We've won the metro depot job. They need a heavy-load guided vehicle with a lifting deck: a low carrier that takes equipment under raised trains and lifts it to its bolts. The operator walks beside it with a radio handset. It has to drive sideways and turn on the spot, because there is no room to swing round. If the site likes it, we'll fit out about 30 a year.

Payload is 2 t, on cradles up to 1.35 x 1.0 m, set down within 50 mm of the middle. Deck no higher than 660 mm when down, at least 1,050 mm when up, and a full lift in under 40 s. Keep it inside 1.8 x 1.45 m and under 1.2 t empty, so their forklift can shift it. Top speed is 0.2 m/s; there's no money for a laser scanner. The concrete is oily and dusty, falls 2% to the drains and has dips of up to 20 mm under one wheel. One charge must last a shift: 1 km of travel and 20 full lifts. Their chargers are 48 V, 50 A, two-pole.

Safety matters more than looks. It must stop when either end runs into something, and the deck must stop if it comes down on a hand. The load has to stay up if power or a hose fails, someone must be able to bring it down with a flat battery, and fitters need to work under the raised deck safely. Work to ISO 3691-4 and EN 1570-1. I'd like to build it for about €40,000, without spending much on tooling. How it's made and who makes it is up to you.

## Design

**What the wheels and the deck must carry**

The payload is 19.6 kN. I allow about 1,020 kg for the carrier, so each wheel carries (2,000 + 1,020) x 9.81 / 4 = 7.4 kN on average. A cradle 50 mm off centre in both directions raises the worst wheel to about 8.8 kN on a level floor.

For driving I assume 5% rolling resistance on top of the 2% fall. That takes 29.6 kN x 0.07 = 2.1 kN, or 79 N m at each wheel.

**Going sideways in a narrow aisle**

Four steered drive wheels would do it, but they need eight motors and eight drives, and must turn before the carrier changes direction. Mecanum wheels need four motors and no steering. With the price aim in mind I choose these and accept 32 small rollers.

Each wheel is 305 mm across, with eight barrel rollers at 45 degrees. A turned C45 hub carries two 15 mm side plates of 42CrMo4. Their tabs are bent red-hot, square to the rollers, and the plates are then hardened and tempered. This is not accurate enough to locate a roller, so the bore, holes and a 3 mm deep saddle in each tab are milled afterwards. The shape has to give each tab a 25 mm bend radius and an 11 mm relief. I estimate 280 MPa of compression in a tab at 7.4 kN, or about 333 MPa at 8.8 kN. This is the highest stress I find in the carrier. With the deck up on the 2% fall and a rear wheel in a 20 mm dip, the frame leans 4%. If the load's centre is 300 mm above the deck, that wheel carries 8.8 + 19.6 x 1,500 x 0.04 / 1,016 = 10 kN and its tabs bear 378 MPa. S355 would yield there. I want at least 1.5 x 378 = 570 MPa, and plate that strong usually needs a wider cold bend than 25 mm; hence the hot bending. Tempered 42CrMo4 of this thickness yields at 750 MPa, 2.0 times the stress.

Each wheel has a 1.27 N m servo motor on a 160:1 hub reducer. After losses I rate it at 175 N m, against the 79 needed; the reducer is good for 520 N m and 12 kN radial. At 2,000 rpm the wheel turns at 12.5 rpm, so winding and gearing hold the speed to 0.2 m/s. A spring-applied brake sits on each motor.

**Keeping four wheels on a bad floor**

A mecanum carrier loses its direction when a wheel lifts. A rigid frame would lift one over a 20 mm dip, and a spring at each wheel would sink with the load. So the rear drives are fixed to the frame, and the front pair sits on a beam that rocks 1.5 degrees each way on a 50 mm pin. Over the 1,016 mm track that gives 1,016 x sin 1.5° = 27 mm. Two soft rubber pads centre the beam. The price is that the rear wheels alone resist a load off to one side.

**Lifting 600 mm from inside a 600 mm machine**

Upright rams are the obvious choice. The brief's least stroke is 390 mm. With 40 mm of ground clearance and 11 mm of deck, that leaves 219 mm of the 660 for gland, piston, end cap and the deck's frame. That is tight, and rams neither guide the deck nor keep it level. A single scissor with 1,100 mm arms fits the length and guides the deck. Its arms rise from 8 to 43 degrees and take the deck from 600 to 1,200 mm.

The start of the lift is the hardest. Payload and deck weigh 22 kN. The deck rises 1,089 mm per radian of arm, and the cylinders act 297 mm from the foot pin: 22 x 1,089 / 297 = 81 kN. Two screw jacks of 40 kN would each need gearing and a brake, and would have to keep in step. One pump feeding two 70 mm cylinders should cost less. They need 10.5 MPa; the relief valve opens at 14. One cylinder alone would need 21 MPa and is rated 25.

The arms are 100 x 25 mm S355, with 30 mm finger gaps between them and to tracks and cylinders. The cylinders pull each inner arm forward against its foot pin with 81 x cos 29° / 2 = 35 kN. A boss on each face makes room for two bronze bushes there, which brings the pressure to 35,000 / (35 x 50) = 20 MPa.

**A deck that is not a slab**

A plain 20 mm plate of 1,550 x 1,200 mm weighs 292 kg and still needs something to hang the tracks from. A welded grid under a 6 mm plate comes to about 240 kg with its oil-resistant NBR mat. If the whole payload stands on one point of the 25 x 70 mm middle rib, the stress is at most 19,620 x 650 / 4 / 20,417 = 156 MPa.

**When something fails**

- Each cylinder carries a normally closed seat valve with hose-burst protection, and no hose lies between them.
- A handle in a pocket of the front plate opens the valves through three cables while it is pulled.
- For work under the deck, two 30 mm C45 bolts are pushed in from outside across the lower tracks. The deck sinks 75 mm onto them. With the load off centre, one bolt takes 12.5 x 866 / 679 = 16 kN, 30 mm from its sleeve. That makes 16,000 x 30 / 2,651 = 181 MPa, and C45 yields at 305. A feeler on each handle meets the arm until the roller reaches the bolt, and then the roller itself is in the way until it has passed. So a bolt can't go in behind its roller.
- A trip edge runs round the underside of the deck and cuts lowering.
- Safety edges stand 40 mm out at both ends. They switch within 6 mm, and I reckon the loaded carrier runs on 13, so a wall stays 21 mm from the end face.

**Thirty a year, with little tooling**

Frame, rocker, arms and deck are laser-cut plate and sawn stock, welded. Lugs and drive mounts are bored 0.2 mm loose and welded on mandrels, which keeps them in line without machining the whole frame. Pins are turned, hardened and ground. Boxes and covers are folded sheet. The roller tyres need a mould, for 960 a year, and the wheel tabs a bending die.

Motors, reducers, cylinders, power pack, battery, switchgear, safety edges and bearings are bought.

**Cables and hoses**

The control cabinet is on the left and the 48 V, 100 Ah battery on the right. Motor, valve and sensor cables leave through the cabinet's back and cross the well under the scissor, with slack at the rocker and the cylinders. A hose runs from the power pack to the valve on each cylinder. Stop and lamp leads run over the left wheels and along the end plates.

**Building and servicing it**

The rocker goes into the welded chassis first, then side boxes, drives and wheels, power pack, scissor and cylinders, corner covers, and last the deck. Keeper plates hold the pins, so a joint comes apart with two screws. Scissor and rocker joints have grease nipples. A screw in the middle of each wheel uncouples its gears for towing.

Forks some 40 mm thick don't fit under 40 mm of clearance, and side boxes, motors and beams leave no room for fork pockets. So a forklift lifts the carrier from above, empty and with the deck down. Four M20 eye rods go through 26 mm holes in the deck and are screwed into blocks welded to the frame sides. Two beams clamped across the forks hold a chain plumb over each rod. The rods come out again before the deck is raised, as their eyes would tie it to the frame. This gear comes with the carrier, isn't in the model yet and weighs about 45 kg, which makes 1,065 kg on the forks. If two rods take it all, each carries 1,020 x 9.81 / 2 = 5 kN. They stand 50 mm from the frame side, so a 100 mm strip of its 10 mm plate sees 5,000 x 50 / (100 x 10 x 10 / 6) = 150 MPa.

**Check against the brief**

- Payload 2 t, up to 50 mm off centre: met by calculation against yield. The bolts under the raised deck come closest to it, at 181 MPa of 305, then the wheel tabs, at 378 of 750; to be tested by proof load, also with the deck up on the 2% fall and a rear wheel in a dip. Fatigue isn't shown: each tab is loaded once a turn, 1,000 / (π x 0.305) = 1,044 times per km. Its life at the bend and the saddle has to be worked out before release.
- Cradle 1.35 x 1.0 m: met, deck 1.55 x 1.2 m.
- Deck height: met, 600 mm down and 1,200 mm up.
- Lift time: met by calculation; 1.45 l at 3 l/min takes 29 s.
- Footprint: met, 1.63 x 1.29 m over edges and wheel guards, and 1.37 m wide once the sides have edges.
- Mass: met on estimate. The design figure is 900 kg and a tally of the pieces comes nearer 1,020; to be weighed. With the lifting gear, 1,200 - 1,065 = 135 kg are left for the new edges, whose mass must be settled with their layout. Their forklift lifts it from above, by four rods through the deck; this lift is to be tested.
- Sideways travel and turning on the spot: the mecanum wheels provide both, but their grip on oily concrete isn't shown. They push along their rollers' axes, so 7% resistance takes a friction of 0.07 x √2 = 0.1; to be tested under full load.
- Speed: met, 0.2 m/s.
- Dips: met, 27 mm.
- 2% fall: drive torque met by calculation; rolling resistance and grip to be tested.
- One shift: to be tested. I estimate 0.7 kWh for travel, 0.35 for lifts and 0.8 for electronics, of 4.8.
- Charger: 48 V, 50 A two-pole socket provided; whether their plug fits it and their charging voltage suits a lithium battery is to be tested.
- Oil and dust: to be tested; rollers and reducers have lip seals.
- Stopping at the ends: missed in part. The edges cover 1,140 of the 1,290 mm width, from 40 to 100 mm above the floor, so an obstacle that hangs higher isn't sensed. Walls and low obstacles are to be tested. Each end needs edges over its full width and height, the deck's end included; lamps, stop buttons, sounders, lashing rings, rating plate and the lowering handle may have to move.
- Stopping under the deck: to be tested. The new edges on the deck's ends will stand out past the trip edge, so they too must stop the deck when they come down on a hand.
- Holding the load, lowering without power, safe work underneath: provided for; to be tested.
- ISO 3691-4 and EN 1570-1: to be assessed.
- €40,000: not costed. Four drives, one pump and cut-and-welded steel serve it. The mould, the bending die and the mandrels aren't costed either; both sums are due before release.

The weak spots are the sides, which have no safety edges, and whatever hangs above the edges at the ends. There the carrier relies on low speed and a hold-to-run handset. For a carrier that drives sideways this isn't enough: both sides need edges too, which makes it 1,290 + 2 x 40 = 1,370 mm wide, within the 1,450. They cross the doors of both side boxes, which must still open beside the wheel guards.

The model that follows doesn't have the new edges yet, on the sides, the ends or the deck. Their layout has to be worked out first, and they hold up its release.

design.py (build123d, millimetres) builds the pieces and their assembly, and ends with product, the parts list, where each made piece names the folder of its shop programs. Its other words: bodies: what moves as one, the first standing still; joins: how the copies of a body hold; joints: a tree, each at 0 in the pose drawn; stops: copies that meet at the end of a range; loops: pins that close a linkage; couples: gears, screws, belts and cables; followers: pushed along until they touch; rolls: how it runs on the floor; cables: drawn only; order: each copy with the way it comes from, and how far; show: about six seconds of the product at work; along: threaded on before the wire is fixed; bends: pressed aside as the other moves; carries: the load of its use; yearly: how many are made in a year; spec: the ratings, loads, sizes and flows of such a product; drives: what moves each axis; tools: tool points with their payload; unit: two parts of one bought reducer or screw. Part 1 of 4:

FILE: design.py
"""2 t omnidirectional lifting carrier: four mecanum wheels, a rocker axle and a hydraulic scissor under a flat deck."""

import math

from build123d import *


# Outside. x runs across the vehicle, y along it; the back is at -y.
LENGTH = 1550
DECK_W, DECK_TOP = 1200, 600
BODY_W, BODY_TOP = 1170, 460
CLEARANCE = 40
SEAM_X = 365  # outer face of a frame side, where the corner covers begin
END_Y = LENGTH / 2

# Deck
MAT_T, DECK_T = 5, 6
DECK_UNDER = DECK_TOP - MAT_T - DECK_T
SKIRT_H, SKIRT_T = 80, 6
SKIRT_FLANGE = 40  # angle 80 x 40 x 6, whose inward leg carries the trip edge
TRIP_W, TRIP_H, TRIP_IN = 25, 15, 10  # the trip edge switches within 3 and gives 8 more; the deck stops within 2
SKIRT_SCREW_X, SKIRT_SCREW_UP, SKIRT_SCREW_PITCH = 272, 26, 18
TRIP_LEAD_X, TRIP_BOX = 225, (50, 36, 25)
DECK_SCREW_X, DECK_SCREW_Y = 505, 645
DECK_SCREWS = [(x, y) for x in (-DECK_SCREW_X, DECK_SCREW_X) for y in (-DECK_SCREW_Y, 0, DECK_SCREW_Y)]
DECK_BEAM_T, END_RIB_T, OUTRIGGER_H, OUTRIGGER_T, DECK_TAP = 20, 20, 60, 20, 18
RIB_T, RIB_H, RIB_END_H = 25, 70, 50  # the middle rib bears the rated load at one point with at most 156 MPa
STRINGER_X, STRINGER_T, STRINGER_H = 80, 20, 50

# Mecanum wheels
WHEEL_D = 305
AXLE_Z = WHEEL_D / 2
WHEEL_X, WHEEL_Y = 508, 555
ROLLERS, ROLLER_SLANT = 8, 45
ROLLER_D, ROLLER_END_D, ROLLER_L = 66, 42.4, 160  # neighbours overlap on the floor, and share the load as they hand it over
ROLLER_R = AXLE_Z - ROLLER_D / 2  # from the wheel's axis to a roller's
CORE_D, CORE_BORE = 32, 19
CORE_GROOVES, CORE_GROOVE_W, CORE_GROOVE_DEEP = (-36, -12, 12, 36), 6, 1.5  # they key the tread
ROLLER_AXLE_D, ROLLER_AXLE_L, ROLLER_TAP = 17, 169, 21
PRESS, DOWEL_PRESS = 0.04, 0.03  # interference of studs and drawn bearing cups, and of dowels
ROLLER_CUP_D, ROLLER_CUP_L, ROLLER_SEAL_L = 26, 28, 4  # NX 17 Z needle and thrust ball bearings behind G 20 x 26 x 4 seals
ROLLER_SPACER_D, ROLLER_SPACER_L, ROLLER_FLOAT = 20, 9, 0.1
ROLLER_SHOULDER = ROLLER_AXLE_L / 2 - ROLLER_SPACER_L - ROLLER_FLOAT - ROLLER_CUP_L  # from the roller's middle
ROLLER_SEAT_D = ROLLER_CUP_D - 0.01  # K6
WHEEL_PLATE_T, TAB_BEND_R = 15, 25  # 7.4 kN at a roller's end put 280 MPa of compression and 90 of tension on a tooth; at its middle, 170 and 70
TAB_END_R, TAB_END_IN, TAB_TIP_R, TAB_TIP = 14, 5.5, 8, 21  # a tab's end lies nearer the hub than the axle does, and stays 6 off the floor; its tip bears on the die
SADDLE_W, SADDLE_DEEP = ROLLER_SPACER_D + 0.05, 3  # milled in each tab: it locates the roller and bears its load
TAB_IN, TAB_OUT, TAB_RELIEF_R, TAB_GAP = 100, 132, 11, 4  # a tab's root, measured out from the axle; its round relief; its gap to the next tooth in the blank
HUB_D, HUB_L, HUB_BORE, HUB_WEB = 166, 150, 116, 14
HUB_SPIGOT_D, HUB_SPIGOT_H, HUB_PCD, HUB_TAP = 124, 6, 150, 16
DOWEL_D, DOWEL_L, DOWEL_IN, DOWEL_TURN = 6, 20, 12, 180 / ROLLERS  # it clocks a side plate on the hub
HUB_PLAY = 0.05
WHEEL_PILOT, WHEEL_PCD = 50, 85  # the reducer's output flange

# Wheel drives
MOUNT_T, MOUNT_W = 20, 190
REDUCER_PILOT, REDUCER_PCD, REDUCER_FLANGE_T, REDUCER_TAIL = 115, 146, 12, 85
REDUCER_RATIO, MOTOR_RPM = 160, 2000  # winding and gearing give 0.2 m/s at most, which ISO 3691-4 allows without a scanner
# An edge switches within 6 and the loaded carrier runs on 13, so a wall stays 21 from the end face, where nothing solid stands out more than 19.5
JIG_PLAY = 0.2  # seats and pin holes are bored loose and welded on mandrels, which hold them in line within this
MOUNT_X = SEAM_X + MOUNT_T
OUTPUT_Z = WHEEL_X - HUB_WEB / 2 - MOUNT_X  # from the mount's face to the output flange
REDUCER_BEARINGS = (8, 56)
MOTOR_W, MOTOR_L, MOTOR_PILOT, MOTOR_PCD, MOTOR_SHAFT, MOTOR_FLANGE_T = 80, 105, 70, 90, 19, 10  # 80 mm servo flange
CLAMP_AT = (14, 6, 14 - REDUCER_TAIL)  # the screw that clamps the reducer on the motor shaft
BRAKE_L, ENCODER_L = 40, 30
POWER_SOCKET, ENCODER_SOCKET, SOCKET_R, PLUG_L = MOTOR_L + 24, MOTOR_L + 56, 42, 34
POWER_PLUG_D, ENCODER_PLUG_D = 23, 12
FREEWHEEL_AF, FREEWHEEL_H = 24, 14  # screwed in from outside the wheel, it uncouples the gears for towing
REAR_DRIVE_TURN = 45  # the rear plugs lean forward, clear of the pivot beam

# Chassis
SIDE_T, END_T, END_BEND_R, END_LIP = 10, 5, 5, 50
WELL_X = SEAM_X - SIDE_T
SIDE_TOP = BODY_TOP - END_T
BEAM_W, BEAM_WALL, BEAM_R = 100, 8, 16
FLOOR_Z, FLOOR_T, FLOOR_FROM, FLOOR_TO = 60, 4, -270, 450
TIE_HOLES = [(-230, y) for y in (-145, -58, -12)] + [(x, -215) for x in (-245, -195, -68, 0, 68, 195, 245)] + [(x, y) for x in (-100, 150) for y in (-55, 22)]  # for cable ties beside the runs
CORNER_CABLE_Y, CORNER_CABLE_Z = 742, 400
GUIDE_T, GUIDE_OUT, GUIDE_H, GUIDE_Z = 5, 60, 48, 393
RING_BEAM_W, RING_BEAM_T = 70, 10  # behind the lashing rings, from frame side to frame side
HOIST_X, HOIST_Y, HOIST_D, HOIST_HOLE = 305, 680, 20, 26  # M20 eye rods, screwed in through the lowered deck, lift the empty carrier
HOIST_POINTS = [(x, y) for x in (-HOIST_X, HOIST_X) for y in (-HOIST_Y, HOIST_Y)]
HOIST_BLOCK_L, HOIST_BLOCK_W = 70, 40  # the block meets the ring beam's edge
ROCKER_SWING, ROCKER_PIN_D, ROCKER_TUBE_D, ROCKER_TUBE_L = 1.5, 50, 80, 200
WEB_T, WEB_H, WEB_Y = 10, 170, 80
TIE_T, TIE_W = 10, 150
TIE_TOP = AXLE_Z + WEB_H / 2 + TIE_T
PAD_T, PAD_L, PAD_W, PAD_SQUEEZE = 40, 50, 35, 2  # 50 Shore A, 0.1 kN/mm each: the full swing takes 0.55 kN m, a fifth of what would lift a wheel of the empty carrier
SEAT_T, SEAT_L, SEAT_W, SEAT_Z = 12, 130, 70, TIE_TOP + PAD_T - PAD_SQUEEZE
NOTCH_W, NOTCH_TOP = 200, TIE_TOP + 9.6
CLEVIS_T, CLEVIS_Y, CLEVIS_LOW, CLEVIS_TOP = 10, 105, 64, 260
CLEVIS_RIB_W, CLEVIS_RIB_IN = 50, 15  # ribs take the front wheels' push along the rocker pin; the floor is the fourth

# Scissor
ARM_L, ARM_H, ARM_T, ARM_END_R = 1100, 100, 25, 35
LIFT, LOW_RISE = 600, 154  # the deck's stroke; the upper pins above the lower ones when it is down
FINGER_GAP = 30  # EN 1570-1: between the arms, and from them to tracks and cylinders
TRACK_T, TRACK_W, DECK_TRACK_W, TRACK_FROM, TRACK_TO = 15, 40, 65, 222, 562
TRACK_PLAY = 1  # the two flats of a track are welded on a gauge block
TRACK_ROLLER_D, TRACK_ROLLER_W, TRACK_CUP_D, NEEDLE_L = 59, 25, 42, 20  # HK3520 needle bearing
TRACK_SEAT_D = TRACK_CUP_D - PRESS
PIVOT_Y = -545
HIGH_Z = DECK_UNDER - TRACK_T - TRACK_ROLLER_D / 2
LOW_Z = HIGH_Z - LOW_RISE
LOW_ANGLE, HIGH_ANGLE = (math.degrees(math.asin(rise / ARM_L)) for rise in (LOW_RISE, LOW_RISE + LIFT))
OUTER_X = WELL_X - TRACK_W - FINGER_GAP - ARM_T  # the arms' inboard faces
INNER_X = OUTER_X - FINGER_GAP - ARM_T
DECK_BEAM_X = INNER_X + ARM_T + FINGER_GAP + DECK_TRACK_W
PIN_D, CENTRE_PIN_D, PIN_PLAY, PIN_NOSE, PIN_FLAT = 35, 40, 0.05, 14, 5  # H8/f7
BUSH_WALL, BUSH_FLANGE, BUSH_PRESS = 4, 4.5, 0.06
ROCKER_BUSH_L = 50
STUD_SEAT_D, STUD_COLLAR, STUD_END = 30, FINGER_GAP + 2, 31
STUD_BOSS_D, STUD_BOSS_L = 55, 25  # welded on each arm, it makes the seat 46 long and brings its mouth within 20 of the roller's middle
STUD_SHOULDER, STUD_RELIEF_D, STUD_RELIEF_W = 4 - ARM_T, 19.6, 5  # DIN 76-B; it lies inside the arm, so the washer sits on the thread
STUD_THREAD, STUD_TAIL, STUD_WASHER_T = 24, 41, 4  # the nut, at 300 N m, keeps the collar shut up to 500 N m; a roller puts 210 on it
CLIP_GROOVE_D, CLIP_GROOVE_W, SHIM_T = 33, 1.6, 1  # DIN 471 35 x 1.5
CLIP_Z = STUD_COLLAR + TRACK_ROLLER_W + SHIM_T + 0.2
LUG_T, LUG_R, FORK, END_PLAY = 15, 40, 33, 0.5
ARM_FOOT_R, PIVOT_BOSS_D, PIVOT_BOSS_L = 40, 65, 15  # the inner arms' feet take the cylinders' thrust: a boss on each face makes a seat for two bushes
WIDE_FORK = ARM_T + 2 * (PIVOT_BOSS_L + BUSH_FLANGE + END_PLAY)
CENTRE_BOSS_D, CENTRE_BOSS_L = 70, FINGER_GAP - BUSH_FLANGE - END_PLAY
KEEPER_T, KEEPER_W, KEEPER_L, KEEPER_PITCH = 6, 24, 64, 40
ARM_CLIPS, CLIP_OFF, CLIP_H = (190, 400), 11, 8  # they hold the trip edge's cable on the left arms
PIVOT_BEAM = (0, -100)  # middle of the pivot beam, from the pivot pin
ANCHOR_Y, ANCHOR_Z, ANCHOR_BEAM = -320, 175, (-80, -75)
PUSH_TUBE_D, PUSH_TUBE_WALL, PUSH_TUBE_AT = 75, 10, 680
TIE_TUBE_D, TIE_TUBE_WALL, INNER_TIE_AT, OUTER_TIE_AT = 60, 5, 110, 950
ROD_PIN = (600, -90)  # along the inner arm, and square to it
# The service props are bolts, pushed in from outside across the lower tracks: the raised deck sinks 75, until the rollers bear on them
PROP_Y, PROP_D, PROP_L, PROP_TRAVEL = 365, 30, 227, 40
PROP_SLEEVE_D, PROP_SLEEVE_L, PROP_SLEEVE_IN, PROP_PLAY = 45, 120, 4, 0.3  # the sleeve ends inside the frame side, which leaves room for its weld
PROP_DETENT_AT, PROP_STOP_AT, PROP_HANDLE_AT = 55, 110, 215  # from the bolt's tip
PROP_SLOT_W, PROP_SLOT_DEEP, PROP_DIMPLE, PROP_HANDLE_D, PROP_HANDLE_L = 8.4, 4, 2.2, 10, 90
# A feeler on each handle stands just short of the outer arm, which bars it until the roller has come to the bolt: no prop goes in behind its roller
FEELER_D, FEELER_UP, FEELER_GAP, FEELER_PLAY = 16, 60, 4, 2
FEELER_TIP = OUTER_X + ARM_T + FEELER_GAP - WELL_X  # from the bolt's tip
DETENT_L, DETENT_BALL, DETENT_STROKE = 16, 4.5, 1.5
REST_Y, REST_W, REST_T, REST_SCREWS = 625, 50, 20, (350, 385)
LIMIT_X, LIMIT_BRACKET_T, LIMIT_PITCH = OUTER_X + 20, 6, 24
LIMITS_AT = [(120, 387), (240, 341)]  # y and z: under the outer arm's edge when the deck is down, under its end when the deck is up

# Hydraulics
CYLINDER_X, CYLINDER_BORE, CYLINDER_ROD, CYLINDER_TUBE, CYLINDER_CLOSED = 134, 70, 40, 82, 430
EYE_D, EYE_W, EYE_NECK, PORT_AT, PORT_H, PORT_D = 70, 32, 45, 85, 52, 16.7  # G 3/8 port
PISTON_L, PISTON_NOSE, BREATHER_D = 30, 20, 4  # the nose keeps the piston clear of the port
RELIEF_MPA = 14
PUMP_X, PUMP_Y, PUMP_PLATE_T, PUMP_SCREW_PITCH = -50, 270, 5, 82
BUFFER_D, BUFFER_H, BUFFER_GRID = 30, 20, (340, 180)
WIRE_X, WIRE_Y, HEIGHT_PITCH = 322, -200, 76
PULL_X, PULL_Z, PULL, PULL_PITCH, PULL_CABLE_PITCH, PULL_STROKE = 70, 290, (70, 54, 45), 40, 20, 15  # the emergency lowering pull, behind the front plate
POCKET_W, POCKET_H, POCKET_D, POCKET_T = 106, 86, 42, 3
HANDLE_D, HANDLE_L, HANDLE_OUT = 14, 56, 25  # from the pocket's floor: the handle lies 12 behind the front face, and works only when it is pulled
ADJUSTER_L, BOWDEN_BEND_R, BOWDEN_X = 12, 40, 55

# Corner covers and wheel guards
COVER_T, COVER_BEND_R, COVER_L = 3, 5, 385
COVER_W = BODY_W / 2 - SEAM_X
ARCH = [(70, 285), (125, 360), (330, 360)]  # the wheel arch: from the end face, and above the floor
ARCH_END_Z, POST_Z, POST_W, POST_R, POST_NOTCH = 335, 108, 30, 15, 12  # the round corner post runs down to the guard
TOP_SEAM_L = 75  # open along the top edge, from the seam
COVER_SCREW_Y, COVER_SCREW_Z = (470, 640), 335
GUARD_D, GUARD_WALL, GUARD_X, GUARD_Y, GUARD_Z = 35, 2.5, 625, 374, 76
EAR_BEND, EAR_H = 35, 56  # the ear of a cover carries the guard
FOOT_T, FOOT_W, FOOT_LOW, FOOT_TOP, FOOT_SCREWS = 8, 40, 50, 200, (125, 180)
CORNER_FOOT_Y, CORNER_FOOT_TOP, CORNER_FOOT_SCREWS = 712, 245, (105, 225)  # a driver reaches these between wheel and corner post

# Fittings of the end faces
STOP_X, STOP_Z, BUTTON_HOLE = 532, 398, 22.3  # 22 mm panel devices
STOP_COLLAR_D, STOP_COLLAR_H, STOP_HEAD_D, STOP_HEAD_H, STOP_STROKE = 56, 7, 42, 12, 6
LAMP_X, LAMP_Z, LAMP_W, LAMP_H, LAMP_PITCH = 438, 405, 100, 46, 88
RING_X, RING_Z, RING_W, RING_DROP, RING_BAR, RING_CLIP_R = 267, 424, 75, 68, 13, 12
SOUNDER_D, SOUNDER_Z, SOUNDER_BODY, SOUNDER_PCD = 125, 168, 90, 110
RATING_X, RATING_Z, RATING_W, RATING_H, RATING_T = 245, 211, 200, 128, 1
RIVETS = [(RATING_X + i * (RATING_W / 2 - 8), RATING_Z + j * (RATING_H / 2 - 8)) for i in (-1, 1) for j in (-1, 1)]
BUMPER_L, BUMPER_H, BUMPER_OUT, BUMPER_Z = 1140, 60, 40, 70
BUMPER_SCREWS, BUMPER_CABLE_X, CABLE_HOLE = (-335, -200, 0, 200, 335), -150, 11
RAIL_SECTION = [(-18, 0), (18, 0), (18, 3), (22, 3), (22, 8), (7, 8), (7, 4), (-7, 4), (-7, 8), (-22, 8), (-22, 3), (-18, 3)]

# Side boxes: control cabinet on the left, battery box on the right. Places in them count from the middle of the back, seen from outside.
BOX_L, BOX_H, BOX_D, BOX_Z, BOX_T, BOX_LIP = 680, 398, 209, 241, 2, 25
DOOR_D, DOOR_GAP = 20, 3
DOOR_FACE = BOX_D + DOOR_GAP + DOOR_D
WINDOW_W, WINDOW_H, WINDOW_UP, REVEAL_D = 350, 300, -6, 17
LOCK_X, LOCK_UP, LOCK_PLUG, LOCK_PITCH = -275, -11, -38, 122
HINGE_D, HINGE_UP, LEAF_T, LEAF_L, LEAF_H, LEAF_SCREWS = 12, 125, 8, 60, 26, (28, 48)
HINGE_X, HINGE_OUT, LEAF_DOWN = BOX_L / 2 + HINGE_D / 2, DOOR_FACE - HINGE_D / 2, 16
DOOR_SWING, DOOR_PAD = 88, 28  # the stay holds the door short of the wheel guard
STAY_X, STAY_UP, STAY_OUT, STAY_L, STAY_W, STAY_T = 213, 188, 222, 330, 12, 5
STAY_PIN, STAY_SHOULDER = 7, 6  # DIN 923 M5
STAY_RAIL_T, STAY_WASHER_T = 4, 1.2  # two friction washers, squeezed 0.2 each, hold the door where it is left
PANEL_W, PANEL_H, PANEL_SCREW_X, PANEL_SCREW_UP = 400, 390, 150, 186
SCREEN_W, SCREEN_H, SCREEN_UP, SCREEN_GRID = 196, 126, 62, (182, 112)
SWITCH_PITCH, PILOT_UP, SWITCH_ROWS = 70, -36, (-84, -130)
BOX_SCREWS = [(s * x, y) for x, y in ((300, -141), (300, 49), (170, 144)) for s in (-1, 1)]
SPACER_L, GEAR_PLATE_T, GEAR_PLATE = 10, 4, (624, 340)
GEAR_FACE = BOX_T + SPACER_L + GEAR_PLATE_T
ENTRY_W, ENTRY_H = 280, 50
GROMMET_HOLE, GROMMET_BORE, GROMMET_OD, GROMMET_FLANGE = 35, 28, 42, 2.2
SIDE_ENTRY, SIDE_RUN_UP, BATTERY_ENTRY = (105, 40), 159, (0, 72)
DRIVE_X, DRIVE_UP, DRIVE_PITCH = (255, 205, -255, -205), 75, 160
DRIVE_DEPTH, CONTACTOR_DEPTH, TERMINAL_H = 80, 65, 10
DRIVE_TERMINALS = dict(supply=(0, -52, 30, 18), motor=(0, -22, 24, 18), encoder=(0, 10, 16, 22), bus=(0, 45, 16, 22))
CONTACTOR_TERMINALS = [(-15, 15, 16, 16), (15, 15, 16, 16), (0, -18, 14, 10), (18, -18, 12, 10)]  # switched, live, coil, mirror contact
PRECHARGE_AT, PRECHARGE_PITCH, PRECHARGE_DEPTH, PRECHARGE_TERMINALS = (298, -90), 64, 65, (16, 0, -16)  # live, switched, coil
PLUG_PITCH, PLUG_ROW = 12, 36  # Micro-Fit 3.0 sockets in two rows on the board
LOWER_PLUGS = ["low limit", "high limit", "pump", "lowering", "pressure", "radio", "safety", "battery", "supply", "height", "right valve", "left valve"]
UPPER_PLUGS = ["front sounder", "front right lamp", "front left lamp", "front drives", "screen", "pilots", "buttons", "selectors", "rear drives", "rear left lamp", "rear right lamp", "rear sounder"]
BOARD_PLUGS = {name: ((k - 5.5) * PLUG_PITCH, y) for row, y in ((LOWER_PLUGS, -PLUG_ROW), (UPPER_PLUGS, PLUG_ROW)) for k, name in enumerate(row)}
BOARD_W, BOARD_H, BOARD_T, BOARD_UP, BOARD_GRID, STANDOFF_L = 160, 100, 1.6, 105, (150, 90), 12
DIN_L, DIN_UP, DIN_SCREWS = 400, -105, (-190, 0, 190)  # EN 60715 35 x 7.5 rail
RAIL_UNITS = dict(fuse=(186, 12, 80, 60), converter=(145, 60, 110, 95), block=(50, 100, 90, 55), relay=(-40, 68, 100, 95), radio=(-112, 70, 90, 62), tilt=(-166, 28, 80, 55))  # place, width, height, depth
CONTACTOR_AT, CONTACTOR_PITCH = (250, -100), 76
BATTERY, BATTERY_POSTS = (560, 220, 175), (-230, 130, 170, 231)  # plus, minus, data and charging posts
TRAY_H, TRAY_T, TRAY_L, TRAY_W = 24, 3, 560, 170
POWER_PLATE, POWER_UP = (500, 72), 134
POWER_X, POWER_PITCH = dict(fuse=-100, isolator=56, charger=136, charge_fuse=215), 52
CHARGE_POLE_X, CHARGE_POLE_OUT = 14, 34  # the socket's plus and minus terminals are under it, which leaves its face to the plug

SIDES = (-1, 1)
WHEELS = [(-1, -1), (1, -1), (-1, 1), (1, 1)]  # side and end: rear left, rear right, front left, front right
CUT = Mode.SUBTRACT
LOW = (Align.CENTER, Align.CENTER, Align.MIN)


# ---------------------------------------------------------------- features


def rod(d, z0, z1, mode=Mode.ADD):
    with Locations((0, 0, (z0 + z1) / 2)):
        Cylinder(d / 2, abs(z1 - z0), mode=mode)


def slab(w, h, z0, z1, mode=Mode.ADD, at=(0, 0)):
    with Locations((*at, (z0 + z1) / 2)):
        Box(w, h, abs(z1 - z0), mode=mode)


def holes(d, points):
    with Locations(*points):
        Circle(d / 2, mode=CUT)


def rims(builder, d):
    return builder.edges().filter_by(GeomType.CIRCLE).filter_by(lambda e: abs(2 * e.radius - d) < 1e-3).sort_by(Axis.Z)


def polar(r, degrees):
    return r * math.cos(math.radians(degrees)), r * math.sin(math.radians(degrees))


def turned(point, degrees):
    (c, s), (x, y) = polar(1, degrees), point
    return x * c - y * s, x * s + y * c


def circle_of(pcd, count, start=0):
    return [polar(pcd / 2, start + 360 * k / count) for k in range(count)]


def grid(w, h, at=(0, 0)):
    return [(at[0] + i * w / 2, at[1] + j * h / 2) for i in (-1, 1) for j in (-1, 1)]


def belt(*lobes):
    """The face inside a belt laid anticlockwise round circles (x, y, radius)."""
    normals = [math.degrees(math.atan2(b[1] - a[1], b[0] - a[0]) - math.acos((a[2] - b[2]) / math.dist(a[:2], b[:2]))) for a, b in zip(lobes, lobes[1:] + lobes[:1])]
    on = lambda lobe, angle: Vector(lobe[:2]) + Vector(polar(lobe[2], angle))
    edges = []
    for k, lobe in enumerate(lobes):
        come, leave = normals[k - 1], normals[k]
        if lobe[2]:
            edges.append(Edge.make_three_point_arc(on(lobe, come), on(lobe, come + (leave - come) % 360 / 2), on(lobe, leave)))
        edges.append(Edge.make_line(on(lobe, leave), on(lobes[(k + 1) % len(lobes)], leave)))
    return Face(Wire(edges))


def fold(middle, length, onward, inside, t, r, angle=90):
    """The bend of a sheet. It starts at middle, on the inner face, heading onward, and curls toward inside."""
    start = Plane(middle, x_dir=Vector(onward).cross(Vector(inside)), z_dir=inside)
    edge = Wire.make_polygon([start.from_local_coords((x * length / 2, 0, z)) for x, z in ((-1, 0), (1, 0), (1, -t), (-1, -t))])
    return Solid.revolve(Face(edge), angle, Axis(start.from_local_coords((0, 0, r)), start.x_dir))


def keeper_holes(pin_d, toward, at=(0, 0)):
    return [tuple(Vector(at) + Vector(turned((pin_d / 2 - PIN_FLAT + KEEPER_W / 2, s * KEEPER_PITCH / 2), toward)))[:2] for s in SIDES]


def flat_bar(length, height, t):
    with BuildPart() as bar:
        Box(length, height, t, align=LOW)
    return bar.part


def tube(d, wall, length):
    with BuildPart() as pipe:
        rod(d, 0, length)
        rod(d - 2 * wall, 0, length, CUT)
    return pipe.part


# ---------------------------------------------------------------- chassis


def make_frame_side():
    half = END_Y - END_T
    with BuildPart() as side:
        with BuildSketch() as plate:
            with Locations((0, CLEARANCE)):
                Rectangle(2 * half, SIDE_TOP - CLEARANCE, align=(Align.CENTER, Align.MIN))
            chamfer(plate.vertices().group_by(Axis.Y)[-1], 8)
            with Locations((WHEEL_Y, 0)):
                RectangleRounded(NOTCH_W, 2 * NOTCH_TOP, 5, mode=CUT)  # the rocker swings here
                RectangleRounded(SEAT_L + 10, 2 * (SEAT_Z + SEAT_T), 5, mode=CUT)
            with Locations((0, 275)):
                RectangleRounded(320, 150, 20, mode=CUT)  # cable way to the side box
            holes(REDUCER_PILOT + 10, [(-WHEEL_Y, AXLE_Z)])
            holes(PROP_SLEEVE_D + 0.4, [(PROP_Y, LOW_Z)])
            with Locations((PROP_Y, LOW_Z + FEELER_UP)):
                SlotCenterPoint((0, FEELER_D), (0, 0), FEELER_D + FEELER_PLAY, mode=CUT)  # guides the prop's feeler
            holes(30, [(s * CORNER_CABLE_Y, CORNER_CABLE_Z) for s in SIDES])
            holes(8, [(s * y, COVER_SCREW_Z) for s in SIDES for y in COVER_SCREW_Y])
            holes(8, [(s * y, z) for s in SIDES for y, heights in ((GUARD_Y, FOOT_SCREWS), (CORNER_FOOT_Y, CORNER_FOOT_SCREWS)) for z in heights])
            holes(8, [(y, BOX_Z + up) for y, up in BOX_SCREWS])
            holes(10, [(s * REST_Y, z) for s in SIDES for z in REST_SCREWS])
        extrude(amount=SIDE_T)
    return side.part


def end_plate(back):
    width, outer = 2 * SEAM_X - 4, END_T + END_BEND_R
    with BuildPart() as plate:
        with BuildSketch():
            with Locations((0, CLEARANCE)):
                Rectangle(width, BODY_TOP - outer - CLEARANCE, align=(Align.CENTER, Align.MIN))
            holes(SOUNDER_BODY + 2, [(0, SOUNDER_Z)])
            holes(4, [(x, SOUNDER_Z + y) for x, y in circle_of(SOUNDER_PCD, 4, 45)])
            holes(5, [(x, BUMPER_Z) for x in BUMPER_SCREWS])
            holes(CABLE_HOLE, [(BUMPER_CABLE_X, BUMPER_Z)])
            if back:
                holes(4.1, RIVETS)
            else:
                with Locations((-PULL_X, PULL_Z)):
                    RectangleRounded(POCKET_W - 4 * POCKET_T, POCKET_H - 4 * POCKET_T, 8, mode=CUT)
        extrude(amount=-END_T)
        add(fold((0, BODY_TOP - outer, -END_T), width, (0, 1, 0), (0, 0, -1), END_T, END_BEND_R))
        slab(width, END_T, -END_LIP, -outer, at=(0, BODY_TOP - END_T / 2))
    return plate.part


def make_back_plate():
    return end_plate(True)


def make_front_plate():
    return end_plate(False)


def make_pull_pocket():
    """A pan behind the front plate's window; the back of its floor lies on z = 0"""
    t, big = POCKET_T, 2 * POCKET_T
    with BuildPart() as pocket:
        with BuildSketch():
            Rectangle(POCKET_W - 2 * big, POCKET_H - 2 * big)
            SlotOverall(HANDLE_L + 8, HANDLE_D + 2, mode=CUT)  # the handle goes in through it
            holes(6.6, [(0, s * PULL_PITCH / 2) for s in SIDES])
        extrude(amount=t)
        for s in SIDES:
            add(fold((s * (POCKET_W / 2 - big), 0, t), POCKET_H - 2 * big, (s, 0, 0), (0, 0, 1), t, t))
            slab(t, POCKET_H - 2 * big, big, POCKET_D, at=(s * (POCKET_W - t) / 2, 0))
            add(fold((0, s * (POCKET_H / 2 - big), t), POCKET_W - 2 * big, (0, s, 0), (0, 0, 1), t, t))
            slab(POCKET_W - 2 * big, t, big, POCKET_D, at=(0, s * (POCKET_H - t) / 2))
    return pocket.part


def make_ring_beam():
    return flat_bar(2 * WELL_X, RING_BEAM_W, RING_BEAM_T)


def make_lifting_block():
    """x = 0 is the frame side's inner face. The hole is tapped M20 right through."""
    half = HOIST_BLOCK_W / 2
    with BuildPart() as block:
        slab(HOIST_BLOCK_L, HOIST_BLOCK_W, -half, half, at=(HOIST_BLOCK_L / 2, 0))
        with Locations((WELL_X - HOIST_X, 0)):
            rod(HOIST_D, -half, half, CUT)
        chamfer(rims(block, HOIST_D)[-1], 1.5)
    return block.part


def make_rating_plate():
    with BuildPart() as plate:
        with BuildSketch():
            RectangleRounded(RATING_W, RATING_H, 3)
            holes(4.1, [(x - RATING_X, z - RATING_Z) for x, z in RIVETS])
        extrude(amount=RATING_T)
    return plate.part


def make_cross_beam():
    with BuildPart() as beam:
        with BuildSketch():
            RectangleRounded(BEAM_W, BEAM_W, BEAM_R)
            RectangleRounded(BEAM_W - 2 * BEAM_WALL, BEAM_W - 2 * BEAM_WALL, BEAM_R - BEAM_WALL, mode=CUT)
        extrude(amount=2 * WELL_X)
    return beam.part


def lug(outline, keeper, opening=None):
    """One cheek of a fork, about its pin. keeper: the direction in which the keeper plate lies."""
    with BuildPart() as cheek:
        with BuildSketch():
            add(outline)
            if opening:
                add(opening, mode=CUT)
            Circle((PIN_D + JIG_PLAY) / 2, mode=CUT)
            holes(8, keeper_holes(PIN_D, keeper))
        extrude(amount=LUG_T)
        chamfer(rims(cheek, PIN_D + JIG_PLAY), 0.8)
    return cheek.part


def round_beam(centre, radius):
    """The beam's four corners, anticlockwise from the upper left one."""
    return [(centre[0] + i * (BEAM_W / 2 - BEAM_R), centre[1] + j * (BEAM_W / 2 - BEAM_R), radius) for i, j in ((-1, 1), (-1, -1), (1, -1), (1, 1))]


def make_pivot_lug():
    return lug(belt(*round_beam(PIVOT_BEAM, BEAM_R + 15), (0, 0, LUG_R)), -90, belt(*round_beam(PIVOT_BEAM, BEAM_R + 0.2)))


def make_anchor_lug():
    return lug(belt(*round_beam(ANCHOR_BEAM, BEAM_R + 15)[:3], (0, 0, LUG_R)), 225, belt(*round_beam(ANCHOR_BEAM, BEAM_R + 0.2)))


def make_clevis_plate():
    with BuildPart() as plate:
        with BuildSketch():
            with Locations((0, CLEVIS_LOW - AXLE_Z)):
                Rectangle(2 * WELL_X, CLEVIS_TOP - CLEVIS_LOW, align=(Align.CENTER, Align.MIN))
            with GridLocations(400, 0, 2, 1):
                SlotOverall(200, 80, mode=CUT)
            Circle((ROCKER_PIN_D + JIG_PLAY) / 2, mode=CUT)
            holes(8, keeper_holes(ROCKER_PIN_D, 90))
        extrude(amount=CLEVIS_T)
        chamfer(rims(plate, ROCKER_PIN_D + JIG_PLAY), 0.8)
    return plate.part


def make_clevis_rib():
    return flat_bar(2 * WELL_X, CLEVIS_RIB_W, CLEVIS_T)


def make_floor_plate():
    with BuildPart() as floor:
        with BuildSketch():
            with Locations((0, FLOOR_FROM)):
                Rectangle(2 * WELL_X, FLOOR_TO - FLOOR_FROM, align=(Align.CENTER, Align.MIN))
            holes(9, grid(*BUFFER_GRID, (PUMP_X, PUMP_Y)))
            holes(4, [(WIRE_X, WIRE_Y + s * HEIGHT_PITCH / 2) for s in SIDES])
            holes(20, grid(600, 200, (0, -20)))  # drains
            holes(8, TIE_HOLES)
        extrude(amount=FLOOR_T)
    return floor.part


def make_drive_mount():
    with BuildPart() as mount:
        with BuildSketch():
            RectangleRounded(MOUNT_W, MOUNT_W, 10)
            Circle((REDUCER_PILOT + JIG_PLAY) / 2, mode=CUT)
            holes(10, circle_of(REDUCER_PCD, 8))
        extrude(amount=MOUNT_T)
        chamfer(rims(mount, REDUCER_PILOT + JIG_PLAY)[-1], 0.8)
    return mount.part


def make_track():
    return flat_bar(TRACK_TO - TRACK_FROM, TRACK_W, TRACK_T)


def make_cable_guide():
    with BuildPart() as guide:
        with BuildSketch() as plate:
            Rectangle(GUIDE_OUT, GUIDE_H, align=(Align.MIN, Align.CENTER))
            fillet(plate.vertices().group_by(Axis.X)[-1], 15)
            with Locations((GUIDE_OUT / 2, 0)):
                RectangleRounded(GUIDE_OUT - 16, GUIDE_H - 16, 10, mode=CUT)
        extrude(amount=GUIDE_T)
    return guide.part


def make_limit_bracket():
    with BuildPart() as bracket:
        with BuildSketch() as plate:
            Rectangle(WELL_X - OUTER_X, 44, align=(Align.MIN, Align.CENTER))
            fillet(plate.vertices().group_by(Axis.X)[-1], 8)
            holes(4, [(WELL_X - LIMIT_X, s * LIMIT_PITCH / 2) for s in SIDES])
        extrude(amount=LIMIT_BRACKET_T)
    return bracket.part


def make_rest_pad():
    height = DECK_UNDER - SKIRT_H - REST_SCREWS[0] + 25
    with BuildPart() as pad:
        with BuildSketch():
            with Locations((0, -25)):
                Rectangle(REST_W, height, align=(Align.CENTER, Align.MIN))
            holes(11, [(0, z - REST_SCREWS[0]) for z in REST_SCREWS])
        extrude(amount=REST_T)
    return pad.part


def make_prop_sleeve():
    """z = 0 is the frame side's inner face; x points up."""
    with BuildPart() as sleeve:
        add(Pos(0, 0, PROP_SLEEVE_IN) * tube(PROP_SLEEVE_D, (PROP_SLEEVE_D - PROP_D - PROP_PLAY) / 2, PROP_SLEEVE_L))
        chamfer(sleeve.edges().filter_by(GeomType.CIRCLE), 1)
        with Locations(*[Location((0, 0, z), (0, 90, 0)) for z in (PROP_DETENT_AT, PROP_STOP_AT)]):
            rod(8, 0, PROP_SLEEVE_D, CUT)
    return sleeve.part


def make_prop_bolt():
    with BuildPart() as bolt:
        rod(PROP_D, 0, PROP_L)
        chamfer(rims(bolt, PROP_D), 1.5)
        crown = Plane((PROP_D / 2, 0, 0), x_dir=(0, 0, 1), z_dir=(1, 0, 0))
        with BuildSketch(crown):
            with Locations((PROP_STOP_AT + PROP_TRAVEL / 2, 0)):
                SlotOverall(PROP_TRAVEL + 8, PROP_SLOT_W)  # its ends meet the stop screw
        extrude(amount=-PROP_SLOT_DEEP, mode=CUT)
        with Locations(*[crown.location * Pos(PROP_DETENT_AT + k * PROP_TRAVEL, 0, -PROP_DIMPLE) for k in (0, 1)]):
            Cone(0, 2 * PROP_DIMPLE, 2 * PROP_DIMPLE, align=LOW, mode=CUT)
        with Locations(crown.location * Pos(PROP_HANDLE_AT, 0)):
            rod(PROP_HANDLE_D - DOWEL_PRESS, -PROP_D, 0, CUT)
    return bolt.part


def make_prop_feeler():
    with BuildPart() as feeler:
        rod(FEELER_D, FEELER_TIP, PROP_L)
        chamfer(rims(feeler, FEELER_D), 1.5)
        with Locations(Location((0, 0, PROP_HANDLE_AT), (0, 90, 0))):
            rod(PROP_HANDLE_D - DOWEL_PRESS, -FEELER_D, FEELER_D, CUT)
    return feeler.part


# ---------------------------------------------------------------- rocker axle


def make_rocker_web():
    with BuildPart() as web:
        with BuildSketch():
            Rectangle(2 * SEAM_X, WEB_H)
            Circle(ROCKER_TUBE_D / 2 + 0.2, mode=CUT)
            with GridLocations(380, 0, 2, 1):
                SlotOverall(180, 60, mode=CUT)  # air for the motors
        extrude(amount=WEB_T)
    return web.part


def make_rocker_tube():
    bore = ROCKER_PIN_D + 2 * BUSH_WALL
    with BuildPart() as hub:
        rod(ROCKER_TUBE_D, 0, ROCKER_TUBE_L)
        rod(bore, 0, ROCKER_TUBE_L, CUT)
        chamfer(hub.edges().filter_by(GeomType.CIRCLE), 1)
        with Locations(Location((0, 0, ROCKER_TUBE_L / 2), (0, 90, 0))):
            rod(6, 0, ROCKER_TUBE_D, CUT)  # grease nipple
    return hub.part


def make_rocker_tie():
    return flat_bar(2 * WEB_Y + WEB_T, TIE_W, TIE_T)


def make_rocker_pad():
    """As it is free."""
    return flat_bar(PAD_L, PAD_W, PAD_T)


def make_rocker_seat():
    return flat_bar(SEAT_L, SEAT_W, SEAT_T)


# ---------------------------------------------------------------- pins and bushes

PIVOT_PIN_L, FOOT_PIN_L = (2 * LUG_T + gap - END_PLAY for gap in (FORK, WIDE_FORK))
CENTRE_PIN_L, CENTRE_HEAD_D, CENTRE_HEAD_H = OUTER_X - INNER_X + ARM_T + END_PLAY, 54, 6
ROCKER_PIN_L = 2 * (CLEVIS_Y + CLEVIS_T) + 4
PIVOT_GREASE, CENTRE_GREASE = LUG_T + FORK / 2, OUTER_X - INNER_X + ARM_T / 2
FOOT_OUTLET, OUTLET_SLANT = LUG_T + WIDE_FORK / 2, 20  # the grease comes out between the two bushes
FOOT_GREASE = FOOT_OUTLET - PIN_D / 2 * math.tan(math.radians(OUTLET_SLANT))


def bush(size, length):
    """As turned: pressing it in closes the bore by the interference, to its nominal size."""
    bore = size + BUSH_PRESS
    outside = bore + 2 * BUSH_WALL
    with BuildPart() as sleeve:
        rod(size + 20, -BUSH_FLANGE, 0)
        rod(outside, 0, length)
        chamfer(rims(sleeve, outside)[-1], 0.8)
        rod(bore, -BUSH_FLANGE, length, CUT)
        chamfer(rims(sleeve, bore), 0.5)
    return sleeve.part


def make_pivot_bush():
    return bush(PIN_D, ARM_T)


def make_centre_bush():
    return bush(CENTRE_PIN_D, ARM_T)


def make_rocker_bush():
    return bush(ROCKER_PIN_D, ROCKER_BUSH_L)


def pin(d, length, grease=None, head=None, slant=0):
    """A pin whose nose stands out below z = 0, with a slot there for the keeper plate."""
    with BuildPart() as shaft:
        rod(d - PIN_PLAY, -PIN_NOSE, length)
        if head:
            rod(head[0], length, length + head[1])
        ends = shaft.edges().filter_by(GeomType.CIRCLE).sort_by(Axis.Z)
        chamfer([ends[0], ends[-1]], 1)
        slab(2 * PIN_FLAT, d, -KEEPER_T - 0.2, 0.2, CUT, at=(d / 2, 0))
        if grease:
            mouth, inward = (length + head[1], -1) if head else (-PIN_NOSE, 1)
            rod(6, mouth, mouth + 8 * inward, CUT)
            rod(5, mouth, grease + 3 * inward, CUT)
            with Locations(Location((0, 0, grease), (0, 90 - slant, 0))):
                rod(4, 0, d, CUT)
    return shaft.part


def make_pivot_pin():
    return pin(PIN_D, PIVOT_PIN_L, PIVOT_GREASE)


def make_foot_pin():
    return pin(PIN_D, FOOT_PIN_L, FOOT_GREASE, slant=OUTLET_SLANT)


def make_centre_pin():
    return pin(CENTRE_PIN_D, CENTRE_PIN_L, CENTRE_GREASE, (CENTRE_HEAD_D, CENTRE_HEAD_H))


def make_rocker_pin():
    return pin(ROCKER_PIN_D, ROCKER_PIN_L)


def make_keeper():
    with BuildPart() as keeper:
        with BuildSketch():
            RectangleRounded(KEEPER_W - 0.4, KEEPER_L, 4)
            holes(9, [(0, s * KEEPER_PITCH / 2) for s in SIDES])
        extrude(amount=KEEPER_T)
    return keeper.part


# ---------------------------------------------------------------- scissor


def arm(foot_r, centre_d, keeper):
    with BuildPart() as link:
        with BuildSketch():
            add(belt((0, 0, foot_r), (ARM_L / 2, 0, ARM_H / 2), (ARM_L, 0, ARM_END_R), (ARM_L / 2, 0, ARM_H / 2)))
            holes(PIN_D + 2 * BUSH_WALL, [(0, 0)])
            holes(centre_d, [(ARM_L / 2, 0)])
            holes(STUD_SEAT_D, [(ARM_L, 0)])
            holes(6, [(along, 0) for along in ARM_CLIPS])
            if keeper:
                holes(8, keeper_holes(CENTRE_PIN_D, 180, (ARM_L / 2, 0)))
        extrude(amount=ARM_T)
        chamfer([e for d in (PIN_D + 2 * BUSH_WALL, centre_d, STUD_SEAT_D) for e in rims(link, d)], 0.8)
    return link.part


def make_inner_arm():
    return arm(ARM_FOOT_R, CENTRE_PIN_D, True)


def make_outer_arm():
    return arm(ARM_END_R, CENTRE_PIN_D + 2 * BUSH_WALL, False)


def make_pivot_boss():
    with BuildPart() as boss:
        add(tube(PIVOT_BOSS_D, (PIVOT_BOSS_D - PIN_D) / 2 - BUSH_WALL, PIVOT_BOSS_L))
        chamfer(boss.edges().filter_by(GeomType.CIRCLE), 0.8)
    return boss.part


def make_centre_boss():
    with BuildPart() as boss:
        add(tube(CENTRE_BOSS_D, (CENTRE_BOSS_D - CENTRE_PIN_D) / 2, CENTRE_BOSS_L))
        chamfer(boss.edges().filter_by(GeomType.CIRCLE), 1)
    return boss.part


def make_push_tube():
    return tube(PUSH_TUBE_D, PUSH_TUBE_WALL, 2 * INNER_X)


def make_inner_tie():
    return tube(TIE_TUBE_D, TIE_TUBE_WALL, 2 * INNER_X)


def make_outer_tie():
    return tube(TIE_TUBE_D, TIE_TUBE_WALL, 2 * OUTER_X)


def make_rod_lug():
    centre = (PUSH_TUBE_AT - ROD_PIN[0], -ROD_PIN[1])
    return lug(belt((0, 0, LUG_R), (*centre, PUSH_TUBE_D / 2 + 18)), 45, Face(Wire.make_circle(PUSH_TUBE_D / 2 + 0.2, Plane(centre))))


def make_stud_boss():
    with BuildPart() as boss:
        add(tube(STUD_BOSS_D, (STUD_BOSS_D - STUD_SEAT_D) / 2, STUD_BOSS_L))
        chamfer(boss.edges().filter_by(GeomType.CIRCLE), 0.8)
    return boss.part


def make_roller_stud():
    """z = 0 is the arm's outer face. The seat ends inside the arm, so that the nut clamps arm and boss against the collar."""
    with BuildPart() as stud:
        rod(STUD_THREAD, STUD_SHOULDER - STUD_TAIL, STUD_SHOULDER - STUD_RELIEF_W)
        chamfer(rims(stud, STUD_THREAD)[0], 2)
        rod(STUD_RELIEF_D, STUD_SHOULDER - STUD_RELIEF_W, STUD_SHOULDER)
        rod(STUD_SEAT_D + PRESS, STUD_SHOULDER, STUD_BOSS_L)
        rod(PIN_D + 10, STUD_BOSS_L, STUD_COLLAR)
        rod(PIN_D - 0.01, STUD_COLLAR, STUD_COLLAR + STUD_END)  # h6 raceway of the needles
        chamfer([rims(stud, STUD_SEAT_D + PRESS)[0], rims(stud, PIN_D - 0.01)[-1]], 0.8)
        add(Pos(0, 0, CLIP_Z) * tube(PIN_D + 2, (PIN_D + 2 - CLIP_GROOVE_D) / 2, CLIP_GROOVE_W), mode=CUT)
    return stud.part


def make_track_roller():
    with BuildPart() as roller:
        rod(TRACK_ROLLER_D, 0, TRACK_ROLLER_W)
        rod(TRACK_SEAT_D, 0, TRACK_ROLLER_W, CUT)
        chamfer(rims(roller, TRACK_ROLLER_D), 1)
        chamfer(rims(roller, TRACK_SEAT_D), 0.5)
    return roller.part


def make_pump_plate():
    with BuildPart() as plate:
        with BuildSketch():
            RectangleRounded(BUFFER_GRID[0] + 40, BUFFER_GRID[1] + 40, 15)
            holes(9, grid(*BUFFER_GRID))
            holes(11, [(0, s * PUMP_SCREW_PITCH / 2) for s in SIDES])
        extrude(amount=PUMP_PLATE_T)
    return plate.part


# ---------------------------------------------------------------- deck

OUTRIGGER_L = DECK_W / 2 - SKIRT_T - DECK_BEAM_X - DECK_BEAM_T
STRINGER_L = DECK_SCREW_Y - (END_RIB_T + RIB_T) / 2
TRACK_GAP = TRACK_ROLLER_D + TRACK_PLAY


def make_deck_beam():
    """y = 0 is its top. It is deeper at the track, and its ends step over the skirt's inward leg."""
    end, toe, step, deep = END_Y - SKIRT_T, END_Y - SKIRT_FLANGE - 1, SKIRT_T + 4 - SKIRT_H, -2 * TRACK_T - TRACK_GAP
    with BuildPart() as beam:
        with BuildSketch():
            Polygon((end, 0), (-end, 0), (-end, step), (-toe, step), (-toe, -SKIRT_H), (TRACK_FROM - 30, -SKIRT_H), (TRACK_FROM, deep), (TRACK_TO, deep), (TRACK_TO + 30, -SKIRT_H), (toe, -SKIRT_H), (toe, step), (end, step), align=None)
            holes(20, [(WIRE_Y, 30 - SKIRT_H)])  # the height sensor's wire hooks in here
        extrude(amount=DECK_BEAM_T)
    return beam.part


def make_deck_track():
    return flat_bar(TRACK_TO - TRACK_FROM, DECK_TRACK_W, TRACK_T)


def skirt(length):
    """A mitred angle along x, with its heel on the axis. Its root is drawn square"""
    with BuildPart() as angle:
        with BuildSketch(Plane.YZ):
            Rectangle(SKIRT_T, SKIRT_H, align=Align.MIN)
            Rectangle(SKIRT_FLANGE, SKIRT_T, align=Align.MIN)
        extrude(amount=length / 2, both=True)
        for s in SIDES:
            split(bisect_by=Plane((s * length / 2, 0, 0), z_dir=(s, 1, 0)), keep=Keep.BOTTOM)
    return angle.part


def make_side_skirt():
    return skirt(LENGTH)


def make_end_skirt():
    return skirt(DECK_W)


SKIRT_SCREWS = grid(2 * SKIRT_SCREW_X, SKIRT_SCREW_PITCH, (0, SKIRT_SCREW_UP))


def make_back_skirt():
    with BuildPart() as angle:
        add(skirt(DECK_W))
        with BuildSketch(Plane.XZ):
            with Locations(*SKIRT_SCREWS):
                Circle(4.5 / 2)
        extrude(amount=-SKIRT_T, mode=CUT)
        with Locations(*[(s * TRIP_LEAD_X, TRIP_IN + TRIP_W / 2) for s in SIDES]):
            rod(8, 0, SKIRT_T, CUT)  # for the trip edge's leads
    return angle.part


def make_end_rib():
    return flat_bar(2 * DECK_BEAM_X, SKIRT_H, END_RIB_T)


def make_middle_rib():
    """y = 0 is its top. It is raised over the arms."""
    half = [(DECK_BEAM_X, 0), (DECK_BEAM_X, -RIB_END_H), (INNER_X - 10, -RIB_END_H), (INNER_X - 50, -RIB_H)]
    with BuildPart() as rib:
        with BuildSketch():
            Polygon(*[(-x, y) for x, y in half], *half[::-1], align=None)
        extrude(amount=RIB_T)
    return rib.part


def make_stringer():
    return flat_bar(STRINGER_L, STRINGER_H, STRINGER_T)


def make_outrigger():
    with BuildPart() as outrigger:
        with Locations((OUTRIGGER_L / 2, 0, -OUTRIGGER_H / 2)):
            Box(OUTRIGGER_L, OUTRIGGER_T, OUTRIGGER_H)
        with Locations((DECK_SCREW_X - DECK_BEAM_X - DECK_BEAM_T, 0)):
            rod(8, -DECK_TAP, 0, CUT)
            rod(6.8, -DECK_TAP - 4, 0, CUT)
    return outrigger.part


def make_deck_lug():
    back, top, r = -DECK_SCREW_Y + END_RIB_T / 2 - PIVOT_Y, HIGH_Z - DECK_UNDER + SKIRT_H, 36.5
    return lug(belt((back, top, 0), (back, -top, 0), (0, 0, r)), 180)


def make_deck_plate():
    with BuildPart() as plate:
        with BuildSketch():
            RectangleRounded(DECK_W, LENGTH, 2)
            holes(9, DECK_SCREWS)
            holes(HOIST_HOLE, HOIST_POINTS)
        extrude(amount=DECK_T)
    return plate.part


def make_deck_mat():
    with BuildPart() as mat:
        with BuildSketch():
            RectangleRounded(DECK_W, LENGTH, 2)
            holes(20, DECK_SCREWS)
            holes(HOIST_HOLE, HOIST_POINTS)
        extrude(amount=MAT_T)
    return mat.part

# ---------------------------------------------------------------- mecanum wheel


def make_wheel_hub():
    end = HUB_L / 2 + HUB_SPIGOT_H
    with BuildPart() as hub:
        rod(HUB_D, -HUB_L / 2, HUB_L / 2)
        rod(HUB_SPIGOT_D, -end, end)
        for s in SIDES:
            rod(HUB_BORE, s * HUB_WEB / 2, s * end, CUT)
        rod(WHEEL_PILOT, -end, end, CUT)
        spigots, bores = rims(hub, HUB_SPIGOT_D), rims(hub, HUB_BORE)
        chamfer([spigots[0], spigots[-1], bores[0], bores[-1], rims(hub, WHEEL_PILOT)[0]], 0.8)
        with PolarLocations(WHEEL_PCD / 2, 8):
            rod(11, -HUB_WEB, HUB_WEB, CUT)
        with PolarLocations(HUB_PCD / 2, ROLLERS):
            for s in SIDES:
                rod(8, s * HUB_L / 2, s * (HUB_L / 2 - HUB_TAP), CUT)
                rod(6.8, s * HUB_L / 2, s * (HUB_L / 2 - HUB_TAP - 4), CUT)
        for s in SIDES:
            with Locations(polar(HUB_PCD / 2, s * DOWEL_TURN)):
                rod(DOWEL_D - DOWEL_PRESS, s * HUB_L / 2, s * (HUB_L / 2 - DOWEL_IN), CUT)
                rod(DOWEL_D - 0.2, s * HUB_L / 2, s * (HUB_L / 2 - DOWEL_IN - 2), CUT)
    return hub.part


TAB_FACE = ROLLER_AXLE_L / 2 - SADDLE_DEEP  # from a roller's middle


def tab_face(hand):
    """The inner face of a side plate's first tab, about the roller's axis."""
    cos, sin = polar(1, ROLLER_SLANT)
    return Plane((ROLLER_R, hand * TAB_FACE * sin, TAB_FACE * cos - HUB_L / 2), x_dir=(hand, 0, 0), z_dir=(0, hand * sin, cos))


def bent_plate(hand):
    """A toothed disc; each tooth ends in a tab, bent square to its roller. hand: 1 for a right-hand wheel."""
    sin, cos = math.sin(math.radians(ROLLER_SLANT)), math.cos(math.radians(ROLLER_SLANT))
    setback = TAB_BEND_R * math.tan(math.radians(ROLLER_SLANT / 2))
    root = (TAB_FACE - HUB_L / 2 * cos) / sin - setback
    reach = (HUB_L / 2 - TAB_FACE * cos) / sin - setback
    back, step, relief = TAB_IN - TAB_GAP, 360 / ROLLERS, Vector(TAB_IN - TAB_RELIEF_R, root)
    heel = (TAB_OUT * cos - back) / sin
    mouth = relief + Vector(polar(TAB_RELIEF_R, 180 - step))  # from here the next tooth's edge runs straight out, as far as the flat tab lets it
    with BuildPart() as tab:
        add(fold(((TAB_IN + TAB_OUT) / 2, hand * root, 0), TAB_OUT - TAB_IN, (0, hand, 0), (0, 0, -1), WHEEL_PLATE_T, TAB_BEND_R, ROLLER_SLANT))
        with BuildSketch(tab_face(hand)):
            lobes = [(TAB_IN, -reach, 0), (TAB_OUT, -reach, 0), (ROLLER_R - TAB_END_IN, 0, TAB_END_R), (TAB_IN + TAB_TIP_R, TAB_TIP, TAB_TIP_R)]
            add(belt(*[(hand * (r - ROLLER_R), along, radius) for r, along, radius in lobes[::hand]]))
        extrude(amount=WHEEL_PLATE_T)
    with BuildPart() as plate:
        with BuildSketch():
            with BuildLine():
                for k in range(ROLLERS):
                    at = lambda r, t, ahead=0: turned((r, hand * t), hand * step * (k + ahead))
                    Polyline(at(TAB_OUT, heel), at(TAB_OUT, root), at(TAB_IN, root))
                    ThreePointArc(at(TAB_IN, root), at(relief.X, root - TAB_RELIEF_R), at(mouth.X, mouth.Y))
                    Polyline(at(mouth.X, mouth.Y), at(back, mouth.Y + back - mouth.X), at(TAB_OUT, heel, 1))
            make_face()
            Circle(HUB_SPIGOT_D / 2 - 1, mode=CUT)
        extrude(amount=WHEEL_PLATE_T, dir=(0, 0, 1))
        with PolarLocations(0, ROLLERS):
            add(tab.part)
    return plate.part


def wheel_plate(hand):
    """Bore, holes and saddles are machined after bending and hardening."""
    bore = HUB_SPIGOT_D + HUB_PLAY
    with BuildPart() as saddle:
        with BuildSketch(tab_face(hand)):
            SlotCenterPoint((hand * SADDLE_W, 0), (0, 0), SADDLE_W)
        extrude(amount=SADDLE_DEEP, both=True)
        with Locations(tab_face(hand)):
            rod(9, 0, WHEEL_PLATE_T)
    with BuildPart() as plate:
        add(bent_plate(hand))
        rod(bore, 0, WHEEL_PLATE_T, CUT)
        chamfer(rims(plate, bore)[0], 0.8)
        with Locations(polar(HUB_PCD / 2, DOWEL_TURN)):
            rod(DOWEL_D + 0.03, 0, WHEEL_PLATE_T, CUT)
        with PolarLocations(HUB_PCD / 2, ROLLERS):
            rod(9, 0, WHEEL_PLATE_T, CUT)
        with PolarLocations(0, ROLLERS):
            add(saddle.part, mode=CUT)
    return plate.part


def make_right_wheel_plate():
    return wheel_plate(1)


def make_left_wheel_plate():
    return wheel_plate(-1)


def core_outside():
    with BuildPart() as bar:
        rod(CORE_D, -ROLLER_L / 2, ROLLER_L / 2)
        with Locations(*[(0, 0, z - CORE_GROOVE_W / 2) for z in CORE_GROOVES]):
            add(tube(CORE_D + 2, CORE_GROOVE_DEEP + 1, CORE_GROOVE_W), mode=CUT)
    return bar.part


def make_roller_core():
    with BuildPart() as core:
        add(core_outside())
        rod(CORE_BORE, -ROLLER_L, ROLLER_L, CUT)
        for s in SIDES:
            rod(ROLLER_SEAT_D, s * ROLLER_L / 2, s * ROLLER_SHOULDER, CUT)
        seats = rims(core, ROLLER_SEAT_D)
        chamfer([seats[0], seats[-1]], 0.4)
    return core.part


def make_roller_tyre():
    """17 thick at the crown: 7.4 kN squeeze it by 12%, at a mean of 6 MPa."""
    end = ROLLER_L / 2
    with BuildPart() as tyre:
        with BuildSketch(Plane.XZ):
            with BuildLine():
                ThreePointArc((ROLLER_END_D / 2, -end), (ROLLER_D / 2, 0), (ROLLER_END_D / 2, end))
                Polyline((ROLLER_END_D / 2, end), (0, end), (0, -end), (ROLLER_END_D / 2, -end))
            make_face()
        revolve(axis=Axis.Z)
        fillet(rims(tyre, ROLLER_END_D), 2)
        add(core_outside(), mode=CUT)
    return tyre.part


def make_roller_spacer():
    """It lies in the saddle, backs the thrust bearing and runs in the seal."""
    with BuildPart() as spacer:
        rod(ROLLER_SPACER_D, 0, ROLLER_SPACER_L)
        chamfer(rims(spacer, ROLLER_SPACER_D), 0.3)
        rod(ROLLER_AXLE_D + 0.03, 0, ROLLER_SPACER_L, CUT)
    return spacer.part


def make_roller_axle():
    half = ROLLER_AXLE_L / 2
    with BuildPart() as axle:
        rod(ROLLER_AXLE_D, -half, half)
        chamfer(axle.edges().filter_by(GeomType.CIRCLE), 0.5)
        for s in SIDES:
            rod(8, s * half, s * (half - ROLLER_TAP), CUT)
            rod(6.8, s * half, s * (half - ROLLER_TAP - 4), CUT)
    return axle.part


# ---------------------------------------------------------------- corner covers, guards and bumpers


EAR_ROOT = Vector(COVER_W - POST_R, COVER_T + COVER_BEND_R) + Vector(polar(COVER_BEND_R, EAR_BEND - 90))
EAR_TO_GUARD = (GUARD_X - SEAM_X - EAR_ROOT.X) / math.cos(math.radians(EAR_BEND))
